**Product**
A porcelain station class surge arrester for 4.5 kV: gapless, sealed, and permanently connected from line to earth.

**Who needs it, and why**
Utilities and plant owners who protect large motors, switchgear cubicles and small substations from lightning and switching surges. About 2,000 a year.

**Electrical duty**
- Rated 4.5 kV, 3.8 kV continuous, 50 or 60 Hz
- At most 13.5 kV across it at 10 kA, 8/20 µs
- Absorbs 30 kJ
- Housing withstands a 60 kV impulse; creepage at least 160 mm

**If it fails**
- 10 kA rms for 0.2 s must not shatter the porcelain.
- Hot gas leaves on one side only, which the installer can turn away from people and equipment.
- A vented unit is replaced whole.

**Site**
- Outdoors in rain, −40 to +40 °C, upright
- Sealed for life, with no service inside
- Line pull of 500 N, horizontal, at the line connection

**Size**
- At most 420 mm high above its support
- Floor space at most 420 × 320 mm, earth connection included
- At most 16 kg, so that one fitter can lift it

**Must fit**
- Support: three holes 120° apart for M12 or 1/2 inch bolts, normally on a 254 mm circle. Existing frames vary from 230 to 260 mm. Support plate up to 6 mm thick.
- Line: cable lug with an M12 bolt, for cables to 240 mm²
- Earth: two stranded conductors, 7 to 21 mm across, clamped without lugs. The same place must offer a NEMA two-hole pad (14.3 mm holes at 44.45 mm).

## Design

**What the brief turns into**

Three load cases shape the arrester. In a surge, the active part takes 10 kA and 30 kJ. In a fault, an arc burns inside and the gas must get out before the porcelain bursts. In daily service a 500 N pull acts on the line terminal, and the seal must hold through every winter.

**Two discs, 75 across**

Zinc oxide discs drop roughly 300 V per mm at 10 kA, so 40 mm gives about 12 kV. I allow 200 J/cm³. Discs of 63 mm would hold 125 cm³ in that height and see 240 J/cm³ at 30 kJ. Two bought discs of 75 × 20 hold 177 cm³ and are rated 17 kJ each, 34 kJ together.

**A plain bottle instead of sheds**

The discs need 40 mm, but creepage needs a much longer housing. Sheds would shorten it at the price of a harder shape to turn and fire. With 420 mm of height allowed, a nearly plain body does: from the terminal, over neck and shoulder and down to the cup, the surface measures about 210 mm.

The bore is 114 and the wall 20. At 10 bar, hoop stress at the shallow grooves (radius 74 over 57) is (74² + 57²)/(74² − 57²) × 1 = 3.9 MPa, against roughly 30 MPa for porcelain in tension. A 30 mm wall would add π(87² − 77²) × 200 mm³, about 2.5 kg, and break the 16 kg limit.

The housing is turned from an extruded blank, glazed, fired and ground on its seats. Firing leaves sizes up to 3% off, so its neighbours must absorb that.

**Closing the top from inside**

A metal cap cemented over the top, gripping as deep as the base does (56 mm), would leave about 136 mm of creepage, so the housing would have to grow by some 25 mm and carry a second cemented joint. Instead, an M16 brass stud pulls the terminal down on the neck from inside, so the porcelain there is squeezed.

The terminal's lip stops on the ground neck and leaves the EPDM gasket 3 mm of its 4. A disc spring, pressed 0.7 mm, holds about 10 kN as parts settle. The stud's weakest place is its 13 mm thread relief: 10,000/133 = 75 MPa. Thread lock stops the blade from unscrewing the seal.

The terminal is sand-cast bronze with a side lug, tinned, and its blade is milled to 9 mm. Pulled across its faces, the blade sees most just under the end of its flat, where it is 9.3 mm thick: 500 × 29/490 = 30 MPa.

**Closing the bottom with cement**

A bolted flange would need accurate porcelain. Cement fills whatever gap firing leaves, nominally 5.5 to about 12.5 mm; porcelain fired 3% large still leaves about 3. The cup is spun from 3 mm S355, with two beads that key the cement; four grooves key the porcelain.

At 10 bar the gas pushes on everything inside the gasket's 130 mm bore: 13.3 kN. Gasket and spring bring it to about 19 kN. Over the grooved length, π × 155 × 40 = 19,500 mm², the cement sees 1 MPa of shear.

A porcelain ring stops on the cup's floor and sets the lower gasket's squeeze, again 4 to 3 mm.

**Letting the gas out**

A vent at the top would blow at the live line, so the gas goes down. It passes beside the discs (bore 10,200 less 7,200 mm² of disc and silicone, about 3,000; about 2,400 in the smallest bore), then tears a copper foil over a 70 mm hole. At 0.07 mm thick and domed to a radius near 50, the foil fails at about 2 × 210 × 0.07/50 = 0.6 MPa.

A drawn pan under the cup turns the gas up a scoop on one side. Its throat, 77 × 23.5 less round corners, is about 1,760 mm² and the narrowest place. I estimate a 10 bar peak, still to be tested.

Rain left standing in the pan could freeze and narrow the throat, but an 11 mm drain in its floor would let a small jet out downward. So an 8 mm drain is drilled level through the bend below the scoop's outer wall. It cuts 0.5 mm into the pan's floor, and its jet leaves on the scoop's side. A screw plug, M12 × 1, closes the hole through which the port is reached. At 10 bar it carries 113 mm² × 1 MPa = 113 N, little for two and a half turns of thread.

The foil must carry no spring load. A pressed stool therefore bridges it on three legs, bolted to studs on the cup's floor.

**Pressing the column together**

Between stool and stud stand the spring, discs, two aluminium contact plates and an aluminium spacer tube. The spring is 5.5 mm wire with three active coils, pressed 23 mm to about 710 N. A housing 3% off moves its seat by 5.7 mm, so the force runs from 530 to 890 N.

Its coils would add inductance, so a copper strap bypasses them. For 10 kA over 0.2 s, copper needs about 20 mm² to stay near 500 °C; 30 × 0.8 gives 24.

Moulded silicone collars hold the discs and lead their heat to the porcelain. A silicone ball wedges each against the bore.

**Standing and earthing**

Three feet of 5 mm steel are welded to the cup's beads. Their slots take bolt circles from 222 to 270. The line pull makes 500 × 0.348 = 174 Nm at the support, about 1 kN on one foot bolt. At 6,000 feet a year a progressive die pays, and it closes a channel too deep for a press brake.

The earth bracket shares one foot's bolt, opposite the scoop, which keeps the width small. It slopes at 50°: lying flat, its clamp shanks would run into the support. Each clamp is a bronze eyebolt drawing the conductor into a cast saddle. The eye closes to 5 and opens to 21. At 20 Nm it pulls 20/(0.2 × 0.012) = 8.3 kN.

Discs, standard fasteners, washers, disc spring, desiccant and labels are bought.

**Order of assembly**

1. Weld studs, pan and feet to the cup; galvanise, then tap the cup's port and the pan's hole below it.
2. Solder the foil; bolt down the stool.
3. Clamp the terminal to the housing with the stud.
4. Turn the housing over; load spacer, desiccant, collared discs, balls, spring with strap, and lower gasket.
5. Press the base on in a jig, turn upright, pour the cement and let it cure.
6. Leak-test through a port in the cup's floor, fill with dry nitrogen at 0.3 bar, and plug first the port, then the pan. At −40 °C that leaves 1.3 × 233/293 = 1.03 bar absolute, so at normal sea-level pressure the foil stays domed outward, with little to spare. A winter high of 1.05 bar would push it in, so before release the fill must rise to about 0.4 bar, which leaves 1.11.
7. Test electrically; add bracket, clamps, bolts and labels.

**Check against the brief**

- Ratings, 4.5 and 3.8 kV: the first is met, with two discs of 2.25 kV. The second asks 1.9 kV of each disc continuously, which their data don't show; the disc maker has to confirm it.
- 13.5 kV at 10 kA: about 12 expected; to be tested.
- 30 kJ: met, 34.
- 60 kV impulse: about 200 mm of air outside; to be tested.
- Creepage 160: met, about 210.
- Fault of 10 kA: to be tested.
- Gas on one side: met; the single scoop sends it there, and the small jet from the drain leaves on the same side.
- Line pull 500 N: met; 30 MPa in the blade, where cast phosphor bronze yields near 130, and about 0.75 MPa in the porcelain's neck, against 30.
- −40 to +40 °C, sealed for life: ageing of the seals to be tested, with the fill raised to 0.4 bar.
- Height 420: met, 366 to the top of the line bolt's washers.
- Floor 420 × 320: met, about 365 × 285.
- Mass 16 kg: met, 13.6.
- Support: met. With a 6 mm plate the bolts still stand 4 mm out of their nuts.
- Line lug, earth conductors and NEMA pad: met, with a 13 mm hole and 25 mm of flat blade below its centre, clamps for 5 to 21 mm, and two 14.3 mm holes at 44.45. The clamps lie in line, so two conductors come in from opposite sides and end between them. The saddles come off when the pad takes a lug.

Weak spots: the throat governs the peak pressure, and the cup's thin floor may dish for good at that peak. A vented unit is scrapped, so a bent floor alone does no harm, but one that sags during the fault could narrow the gas's way to the throat. That stays open: the sag has to be worked out before the fault test, and the floor made thicker if it chokes the flow. The lower gasket is only 7 mm wide, to spare that same floor, so its seat must be clean.

design.py (build123d, millimetres) builds the pieces and their assembly, and ends with product, the parts list, where each made piece names the folder of its shop programs. Its other words: bodies: what moves as one, the first standing still; joins: how the copies of a body hold; joints: a tree, each at 0 in the pose drawn; after: joints that move first; holds_by: the pair that keeps a setting, or hand, or load; stops: copies that meet at the end of a range; springs: their two ends; order: each copy with the way it comes from, and how far; show: about six seconds of the product at work; comes_out: pulls right out; in_place: wound, tied or threaded where it sits; yearly: how many are made in a year; spec: the ratings, loads, sizes and flows of such a product; fills: oil, gas, sand, potting or vacuum in a vessel, not drawn.

FILE: design.py
"""Porcelain station class surge arrester, 4.5 kV, gapless, vented at the base."""
from math import cos, degrees, radians, sin, sqrt, tan

from build123d import *


ABOVE, BELOW = (0, 0, 1), (0, 0, -1)
UP = (Align.CENTER, Align.CENTER, Align.MIN)
DOWN = (Align.CENTER, Align.CENTER, Align.MAX)

# Directions round the axis
FOOT_ANGLES = (-90, 150, 30)
EARTH_ANGLE = FOOT_ANGLES[2]
VENT_ANGLE = 210

# Bolts: M12 with ISO 7093 wide washers and DIN 6796 conical washers
BOLT_D, BOLT_PITCH, BOLT_AF, HEAD_H, NUT_H = 12, 1.75, 18, 7.5, 10.8
LINE_BOLT_L, FOOT_BOLT_L, BOLT_HOLE = 40, 35, 14
EARTH_BOLT_L = 40  # takes the bracket as well as a support 6 thick
WASHER_BORE, WASHER_T, WIDE_D, CONICAL_D = 13, 3, 37, 29

# Housing; as fired it strays 3%, which spring, stud, balls and cement take up
BODY_R, NECK_R, HOUSING_H = 77, 41.5, 246
BAND_R, BAND_H = 77.5, 62
KEY_Z, KEY_PITCH, KEY_DEPTH, KEYS = 8, 10, 2, 4  # grooves that lock the band in the cement
STOP_R = 65  # ring on the foot that carries the bottom gasket and stops on the cup's floor
MOUTH_R, MOUTH_H = 60, 12  # leads in the collars and the support's feet
GROOVE_Z, GROOVE_PITCH, GROOVE_DEPTH = 106, 26, 3
SHOULDER_Z, SHOULDER_ROUND, STEP_R, STEP_Z, STEP_H, NECK_Z = 200, 18, 64, 206, 2.5, 223
BORE_R, CEILING_Z, NECK_BORE_R, LAND_R, LAND_H = 57, 190, 16, 32, 2

# Base cup
CUP_R, CUP_T, CUP_CORNER = 86, 3, 3
BEAD_Z, BEAD_PITCH, BEAD_RISE = 12, 25, 5
CUP_H = BEAD_Z + 2 * BEAD_PITCH
VENT_D, DIAPHRAGM_D, DIAPHRAGM_T = 70, 80, 0.07  # the foil tears over the hole at about 6 bar
PORT_X, PLUG_D, PLUG_PITCH, PLUG_L, PLUG_HEAD_D, PLUG_HEAD_H = 50, 5, 0.8, 6, 9.5, 3.7  # to test, dry and fill through

# Feet: the slots take M12 bolts on circles from 222 to 270, the standard 254 among them
PLATE_T, BEND_R, CUT_R = 5, 5, 3
FOOT_W, FOOT_H, TOE_H = 61, 85, 12
CHEEK_BACK, CHEEK_TOP, CHEEK_TOE, FOOT_TIP = 100, 113, 147, 152.5
WING_ANGLE, WING_L, WING_Z = 60, 19, 36
WING_X = (CUP_R + BEAD_RISE + BEND_R + PLATE_T - (FOOT_W / 2 + BEND_R) * cos(radians(WING_ANGLE))) / sin(radians(WING_ANGLE))
TONGUE_W, TONGUE_X = 36, 62
END_W, END_ROUND, END_BEVEL = 18, 30, 5
SLOT_FROM, SLOT_TO, BOLT_X = 111, 135, 120

# Vent pan
PAN_R, PAN_H, PAN_T, PAN_CORNER = 83, 26, 2.5, 13
SCOOP_W, SCOOP_H, SCOOP_FROM, SCOOP_TO, SCOOP_CORNER, SCOOP_BLEND = 82, 50, 83, 138, 28, 16
DRAIN_D, DRAIN_DIP = 8, 0.5  # level through the bend under the scoop's outer wall, and cut this far into the floor
PAN_PLUG_D, PAN_PLUG_PITCH, PAN_PLUG_L, PAN_PLUG_HEAD_D, PAN_PLUG_HEAD_H = 12, 1, 6, 16, 3  # closes the hole under the fill plug

# Earth bracket, slotted like its foot; its two holes are a NEMA pad, 14.3 at 44.45
BRACKET_W, BRACKET_HEEL, BRACKET_SHOULDER, BRACKET_KNEE = 76, 92, 148, 161
BRACKET_TONGUE_W, BRACKET_ANGLE, BRACKET_RISE = 40, 50, 73
PAD_HOLE, PAD_PITCH, PAD_AT = 14.3, 44.45, 48

# Earth clamps, for conductors of 7 to 21: the eye closes to 5, and its nut takes 20 Nm
DRAFT = 1.5
SADDLE_L, SADDLE_W, SADDLE_H, SADDLE_FLOOR, SADDLE_GAP = 35, 31, 33, 4, 22
CRADLE_Z, CRADLE_R = 29, 19
SADDLE_HOLE, SCREW_X, SCREW_HOLE, SINK_D = 13, 12, 4.5, 9.2  # a screw keeps the saddle upright while its eye is loose
SCREW_D, SCREW_L, SCREW_HEAD_D = 4, 8, 8.96  # ISO 10642
EYE_W, EYE_H, HOOD_L, SHANK_L, SEAM = 30, 38, 29, 45, 0.4
EYE_T, EYE_D, EYE_Z = 20, 22, 19
CAST_PLAY, CONDUCTOR_D = 1, 21
EYE_LIFT = CRADLE_Z + CONDUCTOR_D - (SADDLE_FLOOR + EYE_Z + EYE_D / 2)

# Line terminal; the hole takes an M12 stud with its lug
CAP_R, CAP_H, CAP_ROUND, CAP_DRAFT = 38.5, 16, 6, 2
BLADE_W, BLADE_T, BLADE_TOP_R, BLADE_TAPER, BLADE_Z = 39, 14.5, 15, 1.1, 64.5
BLADE_ROOT, BLADE_BLEND = 18, 7
LUG_H, PAD_T, LINE_HOLE = 24, 9, 13
PAD_L, PAD_RUN_OUT = 25, 50  # milled flat to this far under the hole, for lugs to 240 mm2
BOSS_D, BOSS_H, SEAT_D = 30, 23, 71
TAP_DEPTH, DRILL_DEPTH = 32, 36

# Seals of 50 Shore A, and the stud, which takes 30 Nm
GASKET_T, GASKET_SET = 4, 3  # free, as drawn, and squeezed
TOP_GASKET_D, TOP_GASKET_BORE = 70, 50
BOTTOM_GASKET_D, BOTTOM_GASKET_BORE = 144, 2 * STOP_R  # narrow, to spare the cup's floor
CUSHION_T, STUD_WASHER_D, STUD_WASHER_BORE, STUD_WASHER_T = 1, 72, 25, 5  # ISO 7093 M24
DISH_D, DISH_BORE, DISH_T, DISH_FREE, DISH_H = 50, 25.4, 3, 4.1, 3.4  # disc spring DIN 2093 A 50, at 10 kN
STUD_D, STUD_PITCH, STUD_THREAD_L, STUD_BODY_D, STUD_AF, STUD_HEAD_H = 16, 2, 27, 24, 32, 10
RELIEF_D, RELIEF_W = 13, 3

# Stack
DISC_D, DISC_H, DISCS = 75, 20, 2
COLLAR_R, COLLAR_W, COLLAR_H, COLLAR_GAP = 54, 82, 23, 2  # each reaches 4 over its contact plate, and so centres it
COLLAR_STRETCH, COLLAR_SQUEEZE = 1, 0.4  # over the disc, and against the bore
CHUTE_W, CHUTE_X, DIMPLE = 22, 44, 1  # the ball's way in, and its seat
BALL_D, BALL_X = 20, 49.5  # drawn unsqueezed; still wedges in a bore fired 3% large
CONTACT_T, SPIGOT_D, SPIGOT_H, SPIGOT_LEAD = 6, 39, 8, 2
SPACER_D, SPACER_WALL, BREATHER_D = 50, 5, 8
SPRING_D, SPRING_WIRE, SPRING_COILS, SPRING_FREE, SPRING_L = 52, 5.5, 3, 73, 50  # ends ground; 710 N, and 530 to 890 as the housing strays
STRAP_T, STRAP_W, STRAP_EYE_D, STRAP_HOLE, STRAP_REACH = 0.8, 30, 56, 40, 27

# Spring support: a stool over the diaphragm, bolted to the cup's floor inside the seal
SUPPORT_R, SUPPORT_RIM_R, SUPPORT_SEAT_R, SUPPORT_H, SUPPORT_T = 55, 38.5, 29.5, 18, 3
LEG_W, LEG_HOLE, HUB_R, NOSE_R, NOSE_H = 20, 7, 27, 17, 7
POST_X, POST_D, POST_PITCH, POST_L, POST_FLANGE_D, POST_FLANGE_H = 48.5, 5, 0.8, 12, 6.5, 1  # weld stud ISO 13918
POST_WASHER_D, POST_WASHER_BORE, POST_WASHER_T, POST_AF, POST_NUT_H = 11, 5.3, 1.2, 8, 4.7  # DIN 6796, ISO 4032

# Labels
LABEL_W, LABEL_H, LABEL_T, LABEL_Z = 57, 29, 0.2, 159
NAMEPLATE_W, NAMEPLATE_H, NAMEPLATE_T = 25, 40, 0.4  # on the earth foot's far cheek

# Heights above the floor
FOOT_Z = HEAD_H + WASHER_T
PAN_Z = FOOT_Z + PLATE_T
CUP_Z = PAN_Z + PAN_H
SUPPORT_Z = CUP_Z + CUP_T
HOUSING_Z = SUPPORT_Z + GASKET_SET
STRAP_Z = SUPPORT_Z + SUPPORT_H + SUPPORT_T
CONTACT_Z = STRAP_Z + SPRING_L + 2 * STRAP_T
DISC_Z = CONTACT_Z + CONTACT_T
SPACER_Z = DISC_Z + DISCS * DISC_H + CONTACT_T
CUSHION_Z = HOUSING_Z + CEILING_Z - CUSHION_T
STUD_Z = CUSHION_Z - 2 * STUD_WASHER_T - DISH_H
TERMINAL_Z = HOUSING_Z + HOUSING_H
SPACER_L = STUD_Z - SPACER_Z
STUD_BODY_L = TERMINAL_Z - BOSS_H - RELIEF_W - STUD_Z


def waves(r, z, rise, pitch, count=2):
    """Smooth beads (grooves, if rise is negative) up a wall of radius r, from z."""
    for start in [z + n * pitch for n in range(count)]:
        low, high = (r + rise / 2, start + pitch / 4), (r + rise / 2, start + 3 * pitch / 4)
        TangentArc((r, start), low, tangent=(0, 1))
        ThreePointArc(low, (r + rise, start + pitch / 2), high)
        TangentArc((r, start + pitch), high, tangent=(0, -1))


def rounded(corners):
    """A closed outline through corners (x, y, radius)."""
    return FilletPolyline([c[:2] for c in corners], radius=[c[2] for c in corners], close=True)


def both_sides(corners):
    return corners + [(x, -y, r) for x, y, r in reversed(corners)]


def ring(outer, bore, height):
    with BuildPart() as part:
        Cylinder(outer / 2, height, align=UP)
        Hole(bore / 2)
    return part.part


def hexagon(across_flats, height):
    """A bolt's head or a nut's body, with chamfered corners."""
    flat, corner = across_flats / 2, across_flats / sqrt(3)
    with BuildPart() as part:
        Cylinder(corner, height, align=UP)
        chamfer(part.edges().filter_by(GeomType.CIRCLE), corner - flat + 0.1)
        with BuildSketch():
            RegularPolygon(flat, 6, major_radius=False)
        extrude(amount=height, mode=Mode.INTERSECT)
    return part.part


def make_housing(stock=0):
    """z = 0 is the bottom gasket's seat. stock: what the seats carry before they are ground."""
    bottom, ceiling, top = -stock, CEILING_Z - stock, HOUSING_H + stock
    with BuildPart() as housing:
        with BuildSketch(Plane.XZ):
            with BuildLine():
                waves(BAND_R, KEY_Z, -KEY_DEPTH, KEY_PITCH, KEYS)
                Polyline((BAND_R, KEY_Z + KEYS * KEY_PITCH), (BAND_R, BAND_H), (BODY_R, BAND_H), (BODY_R, GROOVE_Z))
                waves(BODY_R, GROOVE_Z, -GROOVE_DEPTH, GROOVE_PITCH)
                FilletPolyline(
                    (BODY_R, GROOVE_Z + 2 * GROOVE_PITCH), (BODY_R, SHOULDER_Z), (STEP_R, STEP_Z), (STEP_R - 0.5, STEP_Z + STEP_H),
                    (NECK_R, NECK_Z), (NECK_R, top), (NECK_BORE_R, top), (NECK_BORE_R, ceiling), (LAND_R, ceiling),
                    (LAND_R + LAND_H, CEILING_Z + LAND_H), (BORE_R, CEILING_Z + LAND_H), (BORE_R, MOUTH_H), (MOUTH_R, bottom - GASKET_SET),
                    (STOP_R + stock, bottom - GASKET_SET), (STOP_R + stock, bottom), (BAND_R, bottom), (BAND_R, KEY_Z),
                    radius=[SHOULDER_ROUND, 1, 1.5, 12, 3, 2, 2, 0, 2, 15, 20, 1, 0.5, 0, 1.5])
            make_face()
        revolve(axis=Axis.Z)
    return housing.part


def cup_inside():
    """The cup's inner line, from the vent hole to the rim."""
    with BuildLine() as line:
        FilletPolyline((VENT_D / 2, CUP_T), (CUP_R - CUP_T, CUP_T), (CUP_R - CUP_T, BEAD_Z), radius=CUP_CORNER)
        waves(CUP_R - CUP_T, BEAD_Z, BEAD_RISE, BEAD_PITCH)
    return line.wire()


def make_base_cup():
    wall = Face(cup_inside().offset_2d(CUP_T, side=Side.RIGHT))
    with BuildPart() as cup:
        with BuildSketch(Plane.XZ):
            add(wall)
        revolve(axis=Axis.Z)
        with Locations((PORT_X, 0, CUP_T)):
            Hole(PLUG_D / 2)
    return cup.part


def make_cement_ring():
    inside, housing = cup_inside(), make_housing()
    with BuildPart() as cement:
        with BuildSketch(Plane.XZ):
            with BuildLine():
                add(inside)
                Polyline((CUP_R - CUP_T, CUP_H), (VENT_D / 2, CUP_H), (VENT_D / 2, CUP_T))
            make_face()
        revolve(axis=Axis.Z)
        Hole(BOTTOM_GASKET_D / 2)  # the gasket dams it
        with Locations((0, 0, HOUSING_Z - CUP_Z)):
            add(housing, mode=Mode.SUBTRACT)
    return cement.part


def mounting_slot():
    with BuildSketch() as slot:
        with Locations(((SLOT_FROM + SLOT_TO) / 2, 0)):
            SlotCenterToCenter(SLOT_TO - SLOT_FROM, BOLT_HOLE)
    return slot.sketch


def make_foot():
    """The arrester's axis is its origin; the toe points along +x."""
    outer, inner, knee = FOOT_W / 2, FOOT_W / 2 - PLATE_T, BEND_R + PLATE_T
    flat, tongue = outer - knee, TONGUE_W / 2
    with BuildPart() as foot:
        # Cheek, with its bend
        with BuildSketch(Plane.YZ.offset(WING_X)):
            with BuildLine():
                rounded([(flat - 1, 0, 0), (outer, 0, knee), (outer, FOOT_H, 0), (inner, FOOT_H, 0), (inner, PLATE_T, BEND_R), (flat - 1, PLATE_T, 0)])
            make_face()
        extrude(amount=CHEEK_TOE - WING_X)
        with BuildSketch(Plane.XZ):
            with BuildLine():
                rounded([(CHEEK_BACK, 0, 0), (CHEEK_TOE, 0, 0), (CHEEK_TOE, TOE_H, CUT_R), (CHEEK_TOP, FOOT_H, 0), (WING_X, FOOT_H, 0),
                         (WING_X, WING_Z, 0), (CHEEK_BACK, WING_Z, CUT_R)])
            make_face()
        extrude(amount=-outer, mode=Mode.INTERSECT)
        # Wing, tangent to the cup's beads
        with BuildSketch(Plane.YZ.offset(WING_X)):
            with Locations((inner, WING_Z)):
                Rectangle(PLATE_T, FOOT_H - WING_Z, align=Align.MIN)
        revolve(axis=Axis((WING_X, outer + BEND_R, 0), (0, 0, -1)), revolution_arc=WING_ANGLE)
        way = Vector(-cos(radians(WING_ANGLE)), sin(radians(WING_ANGLE)))
        extrude(foot.faces().sort_by(Axis((0, 0, 0), way)).filter_by(Axis((0, 0, 0), way))[-1], amount=WING_L)
        mirror(about=Plane.XZ)
        # Floor, with its round toe and the tongue that lies under the pan
        with BuildSketch():
            with BuildLine():
                rounded(both_sides([(FOOT_TIP, END_W / 2, END_ROUND), (CHEEK_TOE, flat, 0), (CHEEK_BACK, flat, 0), (CHEEK_BACK, tongue, 2),
                                    (TONGUE_X + END_BEVEL, tongue, 0), (TONGUE_X, END_W / 2, END_ROUND)]))
            make_face()
            add(mounting_slot(), mode=Mode.SUBTRACT)
        extrude(amount=PLATE_T)
    return foot.part


def pan_plan(inset=0):
    """The pan seen from above, its scoop along +x."""
    with BuildSketch() as plan:
        Circle(PAN_R - inset)
        Rectangle(SCOOP_TO - inset, SCOOP_W - 2 * inset, align=(Align.MIN, Align.CENTER))
        fillet(plan.vertices().group_by(Axis.X)[-1], SCOOP_CORNER - inset)
        fillet(plan.vertices().filter_by_position(Axis.X, 0, PAN_R - PAN_T - 1), SCOOP_BLEND + inset)
    return plan.sketch


def pan_form(inset=0, height=SCOOP_H):
    """The solid that the pan's outside (or, set in by its wall, its inside) encloses."""
    plan = pan_plan(inset)
    with BuildPart() as form:
        with BuildSketch(Plane.XY.offset(inset)):
            add(plan)
        extrude(amount=height - inset)
        fillet(form.edges().group_by(Axis.Z)[0], PAN_CORNER - inset)
    return form.part


def make_vent_pan():
    with BuildPart() as pan:
        add(pan_form())
        add(pan_form(PAN_T), mode=Mode.SUBTRACT)
        with Locations((SCOOP_FROM, 0, PAN_H)):
            Box(3 * PAN_R, 3 * PAN_R, SCOOP_H, align=(Align.MAX, Align.CENTER, Align.MIN), mode=Mode.SUBTRACT)
        with Locations((PORT_X, 0)):
            Hole(PAN_PLUG_D / 2)
        with Locations((SCOOP_TO, 0, PAN_T - DRAIN_DIP + DRAIN_D / 2)):
            Cylinder(DRAIN_D / 2, 2 * PAN_CORNER + 4, rotation=(0, 90, 0), mode=Mode.SUBTRACT)
    return pan.part


# The bracket's sloping face: x up the slope from the knee, z toward the clamps
PAD = Plane((BRACKET_KNEE, 0, PLATE_T), x_dir=(cos(radians(BRACKET_ANGLE)), 0, sin(radians(BRACKET_ANGLE))),
            z_dir=(-sin(radians(BRACKET_ANGLE)), 0, cos(radians(BRACKET_ANGLE))))
PAD_HOLES = [(PAD_AT, side * PAD_PITCH / 2) for side in (-1, 1)]


def bracket_outline(end):
    wide, narrow = BRACKET_W / 2, BRACKET_TONGUE_W / 2
    return both_sides([(BRACKET_HEEL, narrow, CUT_R), (BRACKET_SHOULDER, narrow, CUT_R), (BRACKET_SHOULDER, wide, CUT_R), (end, wide, 0)])


def make_earth_bracket():
    with BuildLine() as top:
        FilletPolyline((BRACKET_HEEL, PLATE_T), (BRACKET_KNEE, PLATE_T),
                       Vector(BRACKET_KNEE, PLATE_T) + Vector(BRACKET_RISE, 0).rotate(Axis.Z, BRACKET_ANGLE), radius=BEND_R)
    with BuildPart() as bracket:
        with BuildSketch(Plane.XZ):
            add(Face(top.wire().offset_2d(PLATE_T, side=Side.RIGHT)))
        extrude(amount=BRACKET_W / 2, both=True)
        with BuildSketch():
            with BuildLine():
                rounded(bracket_outline(BRACKET_KNEE + BRACKET_RISE))
            make_face()
            add(mounting_slot(), mode=Mode.SUBTRACT)
        extrude(amount=BRACKET_RISE, mode=Mode.INTERSECT)
        with Locations(PAD), Locations(*PAD_HOLES):
            Hole(PAD_HOLE / 2, PLATE_T)
            with Locations((SCREW_X, 0)):
                Hole(SCREW_D / 2, PLATE_T)
    return bracket.part


def saddle_casting():
    """The conductor lies along y, in the cradles of the two end walls."""
    with BuildPart() as saddle:
        with BuildSketch():
            RectangleRounded(SADDLE_L, SADDLE_W, 3)
        extrude(amount=SADDLE_H, taper=DRAFT)
        with BuildSketch(Plane.YZ):
            with BuildLine():
                low, high = SADDLE_GAP / 2, SADDLE_GAP / 2 + SADDLE_H * tan(radians(DRAFT))
                rounded([(-low, SADDLE_FLOOR, 1), (low, SADDLE_FLOOR, 1), (high, SADDLE_FLOOR + SADDLE_H, 0), (-high, SADDLE_FLOOR + SADDLE_H, 0)])
            make_face()
        extrude(amount=SADDLE_L, both=True, mode=Mode.SUBTRACT)
        with Locations((0, 0, CRADLE_Z + CRADLE_R)):
            Cylinder(CRADLE_R, SADDLE_W, rotation=(90, 0, 0), mode=Mode.SUBTRACT)
    return saddle.part


def make_saddle():
    with BuildPart() as saddle:
        add(saddle_casting())
        Hole(SADDLE_HOLE / 2)
        with Locations((SCREW_X, 0, SADDLE_FLOOR)):
            CounterSinkHole(SCREW_HOLE / 2, SINK_D / 2, counter_sink_angle=90)
    return saddle.part


def eye_head():
    """The eye with its hood, which reaches out over the saddle's cradles; parted at y = 0."""
    crown = EYE_H - EYE_W / 2
    with BuildPart() as head:
        with BuildSketch(Plane.XZ):
            with Locations((0, crown)):
                Circle(EYE_W / 2)
                Rectangle(EYE_W, crown + 2, align=(Align.CENTER, Align.MAX))
            with Locations((0, EYE_Z)):
                Circle(EYE_D / 2, mode=Mode.SUBTRACT)
        extrude(amount=HOOD_L / 2, taper=DRAFT)
        fillet(head.faces().sort_by(Axis.Y)[0].outer_wire().edges().sort_by(Axis.Z)[-1], 2)
        with BuildSketch(Plane.XZ.offset(EYE_T / 2)):
            Rectangle(3 * EYE_W, 3 * EYE_H)
            with Locations((0, CRADLE_Z + CRADLE_R - SADDLE_FLOOR)):
                Circle(CRADLE_R - CAST_PLAY, mode=Mode.SUBTRACT)
        extrude(amount=HOOD_L / 2, taper=-DRAFT, mode=Mode.SUBTRACT)
        # Seam over the crown, where the mould parts
        with BuildSketch(Plane.XY.offset(crown)):
            Polygon((EYE_W / 2 - SEAM, 0), (EYE_W / 2 - SEAM, -2 * SEAM), (EYE_W / 2 + SEAM, 0), align=None)
        revolve(axis=Axis((0, 0, crown), (0, -1, 0)), revolution_arc=180)
        mirror(about=Plane.XZ)
    return head.part


def make_eyebolt():
    with BuildPart() as eyebolt:
        add(eye_head())
        split(bisect_by=Plane.XY)
        Cylinder(BOLT_D / 2, SHANK_L, align=DOWN)
        chamfer(eyebolt.edges().sort_by(Axis.Z)[0], 1.2)
    return eyebolt.part


def terminal_casting():
    """Cap, blade and side lug, all drafted upward; the blade's faces look along x."""
    height, lean = BLADE_Z + 2 * BLADE_TOP_R, tan(radians(CAP_DRAFT))
    with BuildPart() as casting:
        # Blade and lug
        with BuildSketch(Plane.YZ):
            with BuildLine():
                outline = FilletPolyline((-BLADE_TOP_R, BLADE_Z + 1), (-BLADE_W / 2, 0), (2 * CAP_R, 0), (2 * CAP_R, LUG_H),
                                         (BLADE_ROOT, LUG_H), (BLADE_TOP_R, BLADE_Z + 1), radius=[0, 0, 0, 8])
                TangentArc(outline @ 1, outline @ 0, tangent=outline % 1)
            make_face()
        extrude(amount=BLADE_T, both=True)
        with BuildSketch(Plane.XZ):
            Trapezoid(BLADE_T, height, 90 - BLADE_TAPER, align=(Align.CENTER, Align.MIN))
        extrude(amount=2 * CAP_R, both=True, mode=Mode.INTERSECT)
        fillet([e for e in casting.edges().filter_by(Axis.X, reverse=True) if e.center().Z > 1 and e.center().Y < 1.9 * CAP_R], 2.5)
        # Cap, blended into them
        with BuildSketch(Plane.XZ):
            with BuildLine():
                rounded([(0, 0, 0), (CAP_R, 0, 0), (CAP_R - CAP_H * lean, CAP_H, CAP_ROUND), (0, CAP_H, 0)])
            make_face()
        revolve(axis=Axis.Z)
        fillet([e for e in casting.edges(Select.NEW) if e.center().Z > 1], BLADE_BLEND)
        # The lug ends just proud of the rim
        Cone(CAP_R + 0.3, CAP_R + 0.3 - height * lean, height, align=UP, mode=Mode.INTERSECT)
    return casting.part


def make_line_terminal():
    with BuildPart() as terminal:
        add(terminal_casting())
        # Gasket seat inside a lip that stops on the porcelain, and the boss for the stud
        Cylinder(SEAT_D / 2, GASKET_SET, align=UP, mode=Mode.SUBTRACT)
        with Locations((0, 0, GASKET_SET)):
            Cylinder(BOSS_D / 2, BOSS_H + GASKET_SET, align=DOWN)
        with Locations((0, 0, -BOSS_H)):
            Cylinder(STUD_D / 2, TAP_DEPTH, align=UP, mode=Mode.SUBTRACT)
            Cylinder((STUD_D - STUD_PITCH) / 2, DRILL_DEPTH, align=UP, mode=Mode.SUBTRACT)
        # Contact faces and hole
        with BuildSketch(Plane.XZ):
            with Locations(*[(side * (PAD_T / 2 + PAD_RUN_OUT), BLADE_Z) for side in (1, -1)]):
                SlotCenterToCenter(2 * PAD_L, 2 * PAD_RUN_OUT, rotation=90)
            split(bisect_by=Plane.ZX.offset(LUG_H))
        extrude(amount=BLADE_W, both=True, mode=Mode.SUBTRACT)
        with Locations(Plane((PAD_T / 2, 0, BLADE_Z), z_dir=(1, 0, 0))):
            Hole(LINE_HOLE / 2, PAD_T)
    return terminal.part


def make_stud():
    body, tip = STUD_BODY_L, STUD_BODY_L + STUD_THREAD_L
    with BuildPart() as stud:
        with BuildSketch():
            RegularPolygon(STUD_AF / 2, 6, major_radius=False)
        extrude(amount=-STUD_HEAD_H)
        with BuildSketch(Plane.XZ):
            Polygon((0, 0), (STUD_BODY_D / 2, 0), (STUD_BODY_D / 2, body), (RELIEF_D / 2, body), (RELIEF_D / 2, body + RELIEF_W),
                    (STUD_D / 2, body + RELIEF_W), (STUD_D / 2, tip - 1.5), (STUD_D / 2 - 1.5, tip), (0, tip), align=None)
        revolve(axis=Axis.Z)
    return stud.part


def make_cushion():
    return ring(STUD_WASHER_D, STUD_WASHER_BORE, CUSHION_T)


def make_top_gasket():
    return ring(TOP_GASKET_D, TOP_GASKET_BORE, GASKET_T)


def make_bottom_gasket():
    return ring(BOTTOM_GASKET_D, BOTTOM_GASKET_BORE, GASKET_T)


def make_diaphragm():
    """Drawn flat, though the leak test at 2 bar leaves it domed"""
    with BuildPart() as diaphragm:
        Cylinder(DIAPHRAGM_D / 2, DIAPHRAGM_T, align=UP)
    return diaphragm.part


def make_spacer():
    with BuildPart() as spacer:
        Cylinder(SPACER_D / 2, SPACER_L, align=UP)
        Hole(SPACER_D / 2 - SPACER_WALL)
        with Locations((0, 0, SPACER_L / 2)):
            Cylinder(BREATHER_D / 2, 2 * SPACER_D, rotation=(0, 90, 0), mode=Mode.SUBTRACT)
    return spacer.part


def make_contact_plate():
    with BuildPart() as plate:
        Cylinder(DISC_D / 2, CONTACT_T, align=UP)
        chamfer(plate.edges().filter_by(GeomType.CIRCLE), 1)
        Cylinder(SPIGOT_D / 2, CONTACT_T + SPIGOT_H, align=UP)
        chamfer(plate.edges().sort_by(Axis.Z)[-1], SPIGOT_LEAD)
    return plate.part


def make_varistor_disc():
    with BuildPart() as disc:
        Cylinder(DISC_D / 2, DISC_H, align=UP)
    return disc.part


def make_heat_collar():
    """Its back lies on the bore; its thin front leaves the gas channel, and has a chute for the ball."""
    with BuildPart() as collar:
        with BuildSketch():
            Rectangle(2 * BORE_R, COLLAR_W, align=(Align.MAX, Align.CENTER))
            with Locations((COLLAR_R - BORE_R - COLLAR_SQUEEZE, 0)):
                Circle(COLLAR_R, mode=Mode.INTERSECT)
            Circle(COLLAR_W / 2)
            Rectangle(CHUTE_X, CHUTE_W, align=(Align.MIN, Align.CENTER))
            with Locations((BALL_X + DIMPLE, 0)):
                Circle(BALL_D / 2, mode=Mode.SUBTRACT)
            Circle(DISC_D / 2 - COLLAR_STRETCH, mode=Mode.SUBTRACT)
        extrude(amount=COLLAR_H / 2, both=True)
        with Locations((BALL_X, 0)):
            Sphere(BALL_D / 2, mode=Mode.SUBTRACT)
    return collar.part


def make_side_ball():
    with BuildPart() as ball:
        Sphere(BALL_D / 2)
    return ball.part


def make_spring():
    return ring(SPRING_D, SPRING_D - 2 * SPRING_WIRE, SPRING_L)


def make_shunt_strap():
    """An eye under each end of the spring, and a soft loop between them."""
    with BuildPart() as strap:
        with BuildSketch(Plane.XY, Plane.XY.offset(STRAP_T + SPRING_L)):
            Circle(STRAP_EYE_D / 2)
            Rectangle(STRAP_REACH, STRAP_W, align=(Align.MIN, Align.CENTER))
            Circle(STRAP_HOLE / 2, mode=Mode.SUBTRACT)
        extrude(amount=STRAP_T)
        with BuildSketch(Plane.YZ.offset(STRAP_REACH)):
            Rectangle(STRAP_W, STRAP_T, align=(Align.CENTER, Align.MIN))
        revolve(axis=Axis((STRAP_REACH, 0, STRAP_T + SPRING_L / 2), (0, -1, 0)), revolution_arc=180)
    return strap.part


def support_underside(reach):
    """From the feet to the axis: a cone up to the spring's seat, and the nose that centres the spring."""
    with BuildLine() as line:
        FilletPolyline((reach, 0), (SUPPORT_RIM_R, 0), (SUPPORT_SEAT_R, SUPPORT_H), (NOSE_R, SUPPORT_H),
                       (NOSE_R - NOSE_H, SUPPORT_H + NOSE_H), (0, SUPPORT_H + NOSE_H), radius=[7, 5, 7, 4])
    return line.wire()


def support_plan(reach, margin=0):
    """A hub and three legs; the gas passes between the legs."""
    with BuildSketch() as plan:
        Circle(HUB_R + margin)
        with PolarLocations(0, len(FOOT_ANGLES)):
            Rectangle(2 * reach, LEG_W + 2 * margin, align=(Align.MIN, Align.CENTER))
        Circle(reach, mode=Mode.INTERSECT)
    return plan.sketch


def make_spring_support():
    wall = Face(support_underside(BORE_R).offset_2d(SUPPORT_T, side=Side.RIGHT))
    with BuildPart() as support:
        with BuildSketch(Plane.XZ):
            add(wall)
        revolve(axis=Axis.Z)
        extrude(support_plan(SUPPORT_R), amount=2 * SUPPORT_H, both=True, mode=Mode.INTERSECT)
        with PolarLocations(POST_X, len(FOOT_ANGLES)):
            Hole(LEG_HOLE / 2)
    return support.part


def make_desiccant():
    with BuildPart() as bag:
        Cylinder(SPIGOT_D / 2, SPACER_L - SPIGOT_H - STUD_HEAD_H, align=UP)
        fillet(bag.edges().filter_by(GeomType.CIRCLE), 6)
    return bag.part


def make_bolt(length):
    with BuildPart() as bolt:
        add(hexagon(BOLT_AF, HEAD_H))
        Cylinder(BOLT_D / 2, length, align=DOWN)
        chamfer(bolt.edges().sort_by(Axis.Z)[0], 0.6)
    return bolt.part


def make_nut(d=BOLT_D, across_flats=BOLT_AF, height=NUT_H):
    with BuildPart() as nut:
        add(hexagon(across_flats, height))
        Hole(d / 2)
    return nut.part


def make_weld_stud():
    with BuildPart() as post:
        Cylinder(POST_FLANGE_D / 2, POST_FLANGE_H, align=UP)
        Cylinder(POST_D / 2, POST_L, align=UP)
        chamfer(post.edges().sort_by(Axis.Z)[-1], 0.5)
    return post.part


def make_support_washer():
    """Drawn flat"""
    return ring(POST_WASHER_D, POST_WASHER_BORE, POST_WASHER_T)


def make_fill_plug():
    """The O-ring lies in a groove under its head"""
    with BuildPart() as plug:
        Cylinder(PLUG_HEAD_D / 2, PLUG_HEAD_H, align=UP)
        fillet(plug.edges().sort_by(Axis.Z)[-1], 2)
        Cylinder(PLUG_D / 2, PLUG_L, align=DOWN)
        with BuildSketch(Plane.XY.offset(PLUG_HEAD_H)):
            RegularPolygon(1.5, 6, major_radius=False)
        extrude(amount=-2, mode=Mode.SUBTRACT)
    return plug.part


def make_pan_plug():
    with BuildPart() as plug:
        Cylinder(PAN_PLUG_HEAD_D / 2, PAN_PLUG_HEAD_H, align=UP)
        chamfer(plug.edges().sort_by(Axis.Z)[-1], 0.5)
        Cylinder(PAN_PLUG_D / 2, PAN_PLUG_L, align=DOWN)
        with BuildSketch(Plane.XY.offset(PAN_PLUG_HEAD_H)):
            RegularPolygon(3, 6, major_radius=False)
        extrude(amount=-5, mode=Mode.SUBTRACT)
    return plug.part


def make_saddle_screw():
    with BuildPart() as screw:
        Cone(SCREW_D / 2, SCREW_HEAD_D / 2, (SCREW_HEAD_D - SCREW_D) / 2, align=DOWN)
        Cylinder(SCREW_D / 2, SCREW_L, align=DOWN)
        chamfer(screw.edges().sort_by(Axis.Z)[0], 0.4)
        with BuildSketch():
            RegularPolygon(1.25, 6, major_radius=False)
        extrude(amount=-1.8, mode=Mode.SUBTRACT)
    return screw.part


def make_disc_spring():
    """As fitted: its inner edge bears down, its outer edge up."""
    with BuildPart() as dish:
        with BuildSketch(Plane.XZ):
            Polygon((DISH_BORE / 2, 0), (DISH_D / 2, DISH_H - DISH_T), (DISH_D / 2, DISH_H), (DISH_BORE / 2, DISH_T), align=None)
        revolve(axis=Axis.Z)
    return dish.part


def make_wide_washer():
    return ring(WIDE_D, WASHER_BORE, WASHER_T)


def make_conical_washer():
    """Drawn flat, though its nut leaves it a little dished"""
    return ring(CONICAL_D, WASHER_BORE, WASHER_T)


def make_stud_washer():
    return ring(STUD_WASHER_D, STUD_WASHER_BORE, STUD_WASHER_T)


def make_caution_label():
    """Wrapped on the housing, centred on +x."""
    half = degrees(LABEL_W / BODY_R / 2)
    with BuildPart() as label:
        with BuildSketch(Plane.XZ.rotated((0, 0, -half))):
            with Locations((BODY_R, 0)):
                Rectangle(LABEL_T, LABEL_H, align=Align.MIN)
        revolve(axis=Axis.Z, revolution_arc=2 * half)
    return label.part


def make_nameplate():
    with BuildPart() as plate:
        Box(NAMEPLATE_W, NAMEPLATE_T, NAMEPLATE_H, align=Align.MIN)
    return plate.part


def up(z, angle=0):
    return Location((0, 0, z), (0, 0, angle))


FLIP = Rot(180, 0, 0)
# Each bolted joint: where the head bears, z toward the nut, and what lies between the wide washers
LINE = up(TERMINAL_Z + BLADE_Z, VENT_ANGLE) * Rot(0, 90, 0) * up(-PAD_T / 2 - WASHER_T)
JOINTS = [(up(HEAD_H, a) * Pos(BOLT_X, 0), PLATE_T * (2 if a == EARTH_ANGLE else 1)) for a in FOOT_ANGLES] + [(LINE, PAD_T)]
CLAMPS = [up(PAN_Z, EARTH_ANGLE) * PAD.location * Pos(*hole) for hole in PAD_HOLES]
NUT_SEATS = [at * up(grip + 2 * WASHER_T) for at, grip in JOINTS] + [at * up(-PLATE_T) * FLIP for at in CLAMPS]
COLLARS = [up(DISC_Z + DISC_H + side * (COLLAR_H + COLLAR_GAP) / 2, VENT_ANGLE) for side in (-1, 1)]
POSTS = [up(SUPPORT_Z, a) * Pos(POST_X, 0) for a in FOOT_ANGLES]

if __name__ == "__main__":
    foot, saddle, eyebolt, nut = make_foot(), make_saddle(), make_eyebolt(), make_nut()
    contact, disc, collar, ball = make_contact_plate(), make_varistor_disc(), make_heat_collar(), make_side_ball()
    foot_bolt, wide, conical = make_bolt(FOOT_BOLT_L), make_wide_washer(), make_conical_washer()
    assembly = Compound(children=[
        up(CUP_Z, VENT_ANGLE) * make_base_cup(),  # Base cup-1
        up(PAN_Z, VENT_ANGLE) * make_vent_pan(),  # Vent pan-1
        *[up(FOOT_Z, a) * foot for a in FOOT_ANGLES],  # Foot
        up(HOUSING_Z) * make_housing(),  # Housing-1
        up(CUP_Z) * make_cement_ring(),  # Cement ring-1
        up(TERMINAL_Z, VENT_ANGLE) * make_line_terminal(),  # Line terminal-1
        up(TERMINAL_Z) * make_top_gasket(),  # Top gasket-1
        up(STUD_Z) * make_stud(),  # Stud-1
        *[up(z) * make_stud_washer() for z in (STUD_Z, CUSHION_Z - STUD_WASHER_T)],  # Stud washer
        up(STUD_Z + STUD_WASHER_T) * make_disc_spring(),  # Disc spring-1
        up(CUSHION_Z) * make_cushion(),  # Cushion-1
        up(SPACER_Z) * make_spacer(),  # Spacer-1
        up(SPACER_Z + SPIGOT_H) * make_desiccant(),  # Desiccant-1
        up(SPACER_Z - CONTACT_T) * contact,  # Contact plate-1
        up(DISC_Z) * FLIP * contact,  # Contact plate-2
        *[up(DISC_Z + n * DISC_H) * disc for n in range(DISCS)],  # Varistor disc
        *[at * collar for at in COLLARS],  # Heat collar
        *[at * Pos(BALL_X, 0) * ball for at in COLLARS],  # Side ball
        up(STRAP_Z + STRAP_T) * make_spring(),  # Spring-1
        up(STRAP_Z, VENT_ANGLE - 180) * make_shunt_strap(),  # Shunt strap-1
        up(SUPPORT_Z, EARTH_ANGLE) * make_spring_support(),  # Spring support-1
        *[at * make_weld_stud() for at in POSTS],  # Weld stud
        *[at * up(SUPPORT_T) * make_support_washer() for at in POSTS],  # Support washer
        *[at * up(SUPPORT_T + POST_WASHER_T) * make_nut(POST_D, POST_AF, POST_NUT_H) for at in POSTS],  # Support nut
        up(SUPPORT_Z) * make_bottom_gasket(),  # Bottom gasket-1
        up(SUPPORT_Z) * make_diaphragm(),  # Diaphragm-1
        up(CUP_Z, VENT_ANGLE) * Pos(PORT_X, 0) * FLIP * make_fill_plug(),  # Fill plug-1
        up(PAN_Z, VENT_ANGLE) * Pos(PORT_X, 0) * FLIP * make_pan_plug(),  # Pan plug-1
        up(PAN_Z, EARTH_ANGLE) * make_earth_bracket(),  # Earth bracket-1
        *[at * saddle for at in CLAMPS],  # Saddle
        *[at * Pos(SCREW_X, 0, SADDLE_FLOOR - (SINK_D - SCREW_HEAD_D) / 2) * make_saddle_screw() for at in CLAMPS],  # Saddle screw
        *[at * up(SADDLE_FLOOR) * eyebolt for at in CLAMPS],  # Eyebolt
        *[at * FLIP * foot_bolt for at, _ in JOINTS[:2]],  # Foot bolt
        JOINTS[2][0] * FLIP * make_bolt(EARTH_BOLT_L),  # Earth bolt-1
        LINE * FLIP * make_bolt(LINE_BOLT_L),  # Line bolt-1
        *[at * up(z) * wide for at, grip in JOINTS for z in (0, WASHER_T + grip)],  # Wide washer
        *[at * conical for at in NUT_SEATS],  # Conical washer
        *[at * up(WASHER_T, 15) * nut for at in NUT_SEATS],  # Nut
        up(HOUSING_Z + LABEL_Z, VENT_ANGLE) * make_caution_label(),  # Caution label-1
        up(FOOT_Z + TOE_H, EARTH_ANGLE) * Pos(CHEEK_BACK + 1, FOOT_W / 2) * make_nameplate(),  # Nameplate-1
    ])


def made(folder, material, finish, **more):
    return {"folder": folder, "material": material, "finish": finish, **more}


def put(*copies, way=ABOVE, travel=100):
    return {"put": list(copies), "from": [round(v, 4) for v in way], "travel": travel}


def axis_of(place):
    return place.z_axis.direction


def point(place):
    return [round(v, 2) for v in place.position]


BOLTS = "Foot bolt-1", "Foot bolt-2", "Earth bolt-1", "Line bolt-1"
NUT_TURN, NUT_OFF = (round(360 * run / BOLT_PITCH) for run in (EYE_LIFT, SHANK_L - SADDLE_FLOOR - PLATE_T - WASHER_T + 1))
VENT_WAY = up(0, VENT_ANGLE).x_axis.direction
product = {
    "name": "Porcelain station class surge arrester, 4.5 kV",
    "yearly": 2000,
    "pieces": {
        "Base cup": made("base_cup", "structural steel S355", "zinc steel", threads=[{"male": False, "d": PLUG_D, "pitch": PLUG_PITCH, "from": [PORT_X, 0, 0], "to": [PORT_X, 0, CUP_T]}]),
        "Vent pan": made("vent_pan", "steel DC01", "zinc steel", threads=[{"male": False, "d": PAN_PLUG_D, "pitch": PAN_PLUG_PITCH, "from": [PORT_X, 0, 0], "to": [PORT_X, 0, PAN_T]}]),
        "Foot": made("foot", "mild steel S235", "zinc steel"),
        "Earth bracket": made("earth_bracket", "mild steel S235", "zinc steel"),
        "Housing": made("housing", "porcelain", "#c3c6c9 glazed porcelain"),
        "Cement ring": made("cement_ring", "cement", "#8f9096 cement"),
        "Line terminal": made("terminal", "phosphor bronze", "tin", threads=[{"male": False, "d": STUD_D, "pitch": STUD_PITCH, "from": [0, 0, -BOSS_H], "to": [0, 0, TAP_DEPTH - BOSS_H]}]),
        "Saddle": made("saddle", "phosphor bronze", "tin"),
        "Eyebolt": made("eyebolt", "bronze CuAl10", "tin"),
        "Stud": made("stud", "brass C360", "brass", threads=[{"male": True, "d": STUD_D, "pitch": STUD_PITCH, "from": [0, 0, STUD_BODY_L + RELIEF_W], "to": [0, 0, STUD_BODY_L + STUD_THREAD_L]}]),
        "Top gasket": made("top_gasket", "rubber EPDM", "black rubber"),
        "Bottom gasket": made("bottom_gasket", "rubber EPDM", "black rubber"),
        "Cushion": made("cushion", "aluminium 1050-H14", "aluminium"),
        "Spacer": made("spacer", "aluminium 6061-T6", "aluminium"),
        "Contact plate": made("contact_plate", "aluminium 6061-T6", "aluminium"),
        "Heat collar": made("heat_collar", "silicone", "#b5553c rubber"),  # filled with alumina
        "Side ball": made("side_ball", "silicone", "white rubber"),
        "Spring": made("spring", "spring steel", "blackened steel"),
        "Shunt strap": made("shunt_strap", "copper ETP", "tin", flexible=True),
        "Spring support": made("spring_support", "steel DC01", "zinc steel"),
        "Diaphragm": made("diaphragm", "copper ETP", "tin"),
        "Varistor disc": {"bought": "metal oxide varistor disc 75 x 20, 2.25 kV, 10 kA, 17 kJ, 0.25 W", "material": "ceramic ZnO varistor", "finish": "dark grey ceramic", "grams": 490},
        "Desiccant": {"bought": "silica gel bag 30 g", "material": "fabric", "finish": "white fabric", "grams": 30},
        "Stud washer": {"bought": "wide washer ISO 7093 M24", "material": "mild steel S235", "finish": "zinc steel", "grams": 140},
        "Disc spring": {"bought": f"disc spring DIN 2093 A 50, free height {DISH_FREE}", "material": "spring steel", "finish": "blackened steel", "grams": 34},
        "Weld stud": {"bought": f"weld stud ISO 13918 M{POST_D}x{POST_L}", "material": "mild steel S235", "finish": "zinc steel", "grams": 2,
                      "threads": [{"male": True, "d": POST_D, "pitch": POST_PITCH, "from": [0, 0, POST_FLANGE_H], "to": [0, 0, POST_L]}]},
        "Support washer": {"bought": f"conical spring washer DIN 6796 M{POST_D}", "material": "stainless spring steel 301", "finish": "stainless steel", "grams": 0.7},
        "Support nut": {"bought": f"ISO4032 M{POST_D}", "finish": "zinc steel"},
        "Fill plug": {"bought": f"sealing screw M{PLUG_D}x{PLUG_L} with EPDM O-ring", "material": "stainless steel 304", "finish": "stainless steel", "grams": 2.5,
                      "threads": [{"male": True, "d": PLUG_D, "pitch": PLUG_PITCH, "from": [0, 0, 0], "to": [0, 0, -PLUG_L]}]},
        "Pan plug": {"bought": f"screw plug with collar M{PAN_PLUG_D}x{PAN_PLUG_PITCH}, thread {PAN_PLUG_L} long", "material": "stainless steel 304", "finish": "stainless steel", "grams": 9,
                     "threads": [{"male": True, "d": PAN_PLUG_D, "pitch": PAN_PLUG_PITCH, "from": [0, 0, 0], "to": [0, 0, -PAN_PLUG_L]}]},
        "Saddle screw": {"bought": f"ISO10642 M{SCREW_D}x{SCREW_L}", "finish": "stainless steel"},
        "Wide washer": {"bought": "wide washer ISO 7093 M12", "material": "stainless steel 304", "finish": "stainless steel", "grams": 22},
        "Conical washer": {"bought": "conical spring washer DIN 6796 M12", "material": "stainless spring steel 301", "finish": "stainless steel", "grams": 12},
        "Foot bolt": {"bought": f"ISO4017 M12x{FOOT_BOLT_L}", "finish": "stainless steel"},
        "Earth bolt": {"bought": f"ISO4017 M12x{EARTH_BOLT_L}", "finish": "stainless steel"},
        "Line bolt": {"bought": f"ISO4017 M12x{LINE_BOLT_L}", "finish": "#b8b46a zinc steel"},
        "Nut": {"bought": "ISO4032 M12", "finish": "stainless steel"},
        "Caution label": {"bought": "self-adhesive caution label 57 x 29", "material": "polyester film", "finish": "#d6d11f plastic", "grams": 0.5},
        "Nameplate": {"bought": f"self-adhesive aluminium nameplate {NAMEPLATE_W} x {NAMEPLATE_H}", "material": "aluminium 1050-H14", "finish": "aluminium", "grams": 1},
    },
    "bodies": {"frame": [], **{f"eye {n}": [f"Eyebolt-{n}"] for n in (1, 2)}, **{f"nut {n}": [f"Nut-{n + 4}"] for n in (1, 2)}},
    # An earth clamp opens when its nut is run back and its eye is lifted by hand; the nut draws the eye down on the conductor
    "joints": [joint for n, at in enumerate(CLAMPS, 1) for joint in (
        {"name": f"eye {n}", "type": "slide", "on": "frame", "moves": f"eye {n}", "at": point(at), "axis": list(axis_of(at)),
         "range": [0, EYE_LIFT], "after": {f"nut {n}": NUT_TURN}, "holds_by": "hand"},
        {"name": f"nut {n}", "type": "screw", "on": f"eye {n}", "moves": f"nut {n}", "at": point(at), "axis": list(-axis_of(at)),
         "pitch": BOLT_PITCH, "range": [0, NUT_OFF], "comes_out": True})],
    "stops": [stop for n in (1, 2) for stop in (
        {"joint": f"eye {n}", "at": 0, "between": [f"Eyebolt-{n}", f"Saddle-{n}"]},
        {"joint": f"eye {n}", "at": EYE_LIFT, "between": [f"Nut-{n + 4}", f"Conical washer-{n + 4}"]})],
    "show": [{"move": {f"{part} {n}": to for n in (1, 2)}, "seconds": seconds}
             for part, to, seconds in (("nut", NUT_TURN, 2), ("eye", EYE_LIFT, 1), ("eye", 0, 1), ("nut", 0, 2))],
    "joins": [
        ["Vent pan-1", "Base cup-1", "weld"],  # MIG, before galvanising
        *[[f"Foot-{n}", "Base cup-1", "weld"] for n in (1, 2, 3)],  # wings to beads; the weld metal is left out
        *[[f"Weld stud-{n}", "Base cup-1", "weld"] for n in (1, 2, 3)],  # stud welded, so the floor stays tight
        ["Diaphragm-1", "Base cup-1", "solder"],  # all round the vent hole; it carries no current
        ["Cement ring-1", "Base cup-1", "glue"],  # keyed in the beads
        ["Cement ring-1", "Housing-1", "glue"],  # keyed in the band's grooves
        ["Stud-1", "Line terminal-1", "glue"],  # high-strength thread lock
        *[[f"Heat collar-{n}", copy, "press"] for n in (1, 2)
          for copy in (f"Varistor disc-{n}", f"Contact plate-{3 - n}")],
        ["Caution label-1", "Housing-1", "glue"],
        ["Nameplate-1", "Foot-3", "glue"],
    ],
    "springs": [{"copy": "Spring-1", "from": ["frame", [0, 0, STRAP_Z + STRAP_T]], "to": ["frame", [0, 0, CONTACT_Z - STRAP_T]]}],
    "order": [
        {"put": ["Base cup-1"]},
        put(*[f"Weld stud-{n}" for n in (1, 2, 3)]),
        put("Vent pan-1", way=BELOW),
        *[put(f"Foot-{n}", way=up(0, a).x_axis.direction) for n, a in enumerate(FOOT_ANGLES, 1)],
        put("Diaphragm-1"), put("Spring support-1"),
        *[put(*[f"{piece}-{n}" for n in (1, 2, 3)]) for piece in ("Support washer", "Support nut")],
        *[{"group": f"disc {n}", "steps": [{"put": [f"Varistor disc-{n}"]}, put(f"Heat collar-{n}", way=way, travel=30),
                                           put(f"Contact plate-{3 - n}", way=way, travel=30)]} for n, way in ((1, BELOW), (2, ABOVE))],
        {"group": "spring", "steps": [{"put": ["Shunt strap-1"]}, put("Spring-1", way=VENT_WAY)]},
        {"group": "column", "steps": [  # loaded with the housing upside down
            {"put": ["Housing-1"]}, put("Top gasket-1"), put("Line terminal-1"),
            *[put(copy, way=BELOW, travel=280) for copy in (
                "Cushion-1", "Stud washer-2", "Disc spring-1", "Stud washer-1", "Stud-1", "Spacer-1", "Desiccant-1",
                "@disc 2", "Side ball-2", "@disc 1", "Side ball-1", "@spring", "Bottom gasket-1")]]},
        put("@column"),  # a jig presses the base on against spring and gasket, and holds it until the cement has set
        {"put": ["Cement ring-1"], "in_place": "poured"},
        put("Fill plug-1", way=BELOW, travel=45),  # through the pan's hole, after the leak test
        put("Pan plug-1", way=BELOW, travel=45),
        put("Earth bracket-1"),
        *[put(f"{piece}-{n}", way=axis_of(at), travel=55) for n, at in enumerate(CLAMPS, 1) for piece in ("Saddle", "Saddle screw", "Eyebolt")],
        *[put(copy, way=side * axis_of(at), travel=45) for n, (at, _) in enumerate(JOINTS, 1)
          for copy, side in ((f"Wide washer-{2 * n - 1}", -1), (BOLTS[n - 1], -1), (f"Wide washer-{2 * n}", 1))],
        *[put(f"{piece}-{n}", way=axis_of(at), travel=40) for n, at in enumerate(NUT_SEATS, 1) for piece in ("Conical washer", "Nut")],
        put("Caution label-1", way=VENT_WAY, travel=30),
        put("Nameplate-1", way=up(0, EARTH_ANGLE).y_axis.direction, travel=30),
    ],
    "fills": [{"in": "Housing-1", "of": "nitrogen gas", "litres": 1.2}],  # dry, at 0.3 bar, so that the diaphragm stays domed outward at -40 C
    "spec": {  # for 50 or 60 Hz
        "volts": 4500, "hz": 50, "ka": 10, "bil_kv": 60, "watts_lost": 0.5, "grams": 13600, "use": "outdoor", "celsius": [-40, 40],
        "mates": [["Foot-1", "PCD 254", [0, 0, FOOT_Z], list(BELOW)],  # one slot in each of the three feet
                  ["Line terminal-1", "lug M12", point(LINE * up(WASHER_T)), list(axis_of(LINE))],
                  ["Earth bracket-1", "NEMA pad 2", point(up(PAN_Z, EARTH_ANGLE) * PAD.location * Pos(PAD_AT, 0)), list(axis_of(CLAMPS[0]))]],
        "loads": [{"on": "Line terminal-1", "newtons": 500, "way": list(VENT_WAY), "at": [0, 0, TERMINAL_Z + BLADE_Z]},  # pull of the line
                  {"in": "Housing-1", "bar": 10}],  # peak while a fault of 10 kA vents
        "flows": [
            {"of": "nitrogen", "bar": 10, "in": [BORE_R - 15, 0, SPACER_Z + SPACER_L / 2], "out": [0, 0, SUPPORT_Z + SUPPORT_H / 2], "bore": 12},
            {"of": "nitrogen", "bar": 0, "in": [0, 0, CUP_Z], "out": point(up(PAN_Z + SCOOP_H - 5, VENT_ANGLE) * Pos(SCOOP_TO - 25, 0)), "bore": 20}],
    },
}
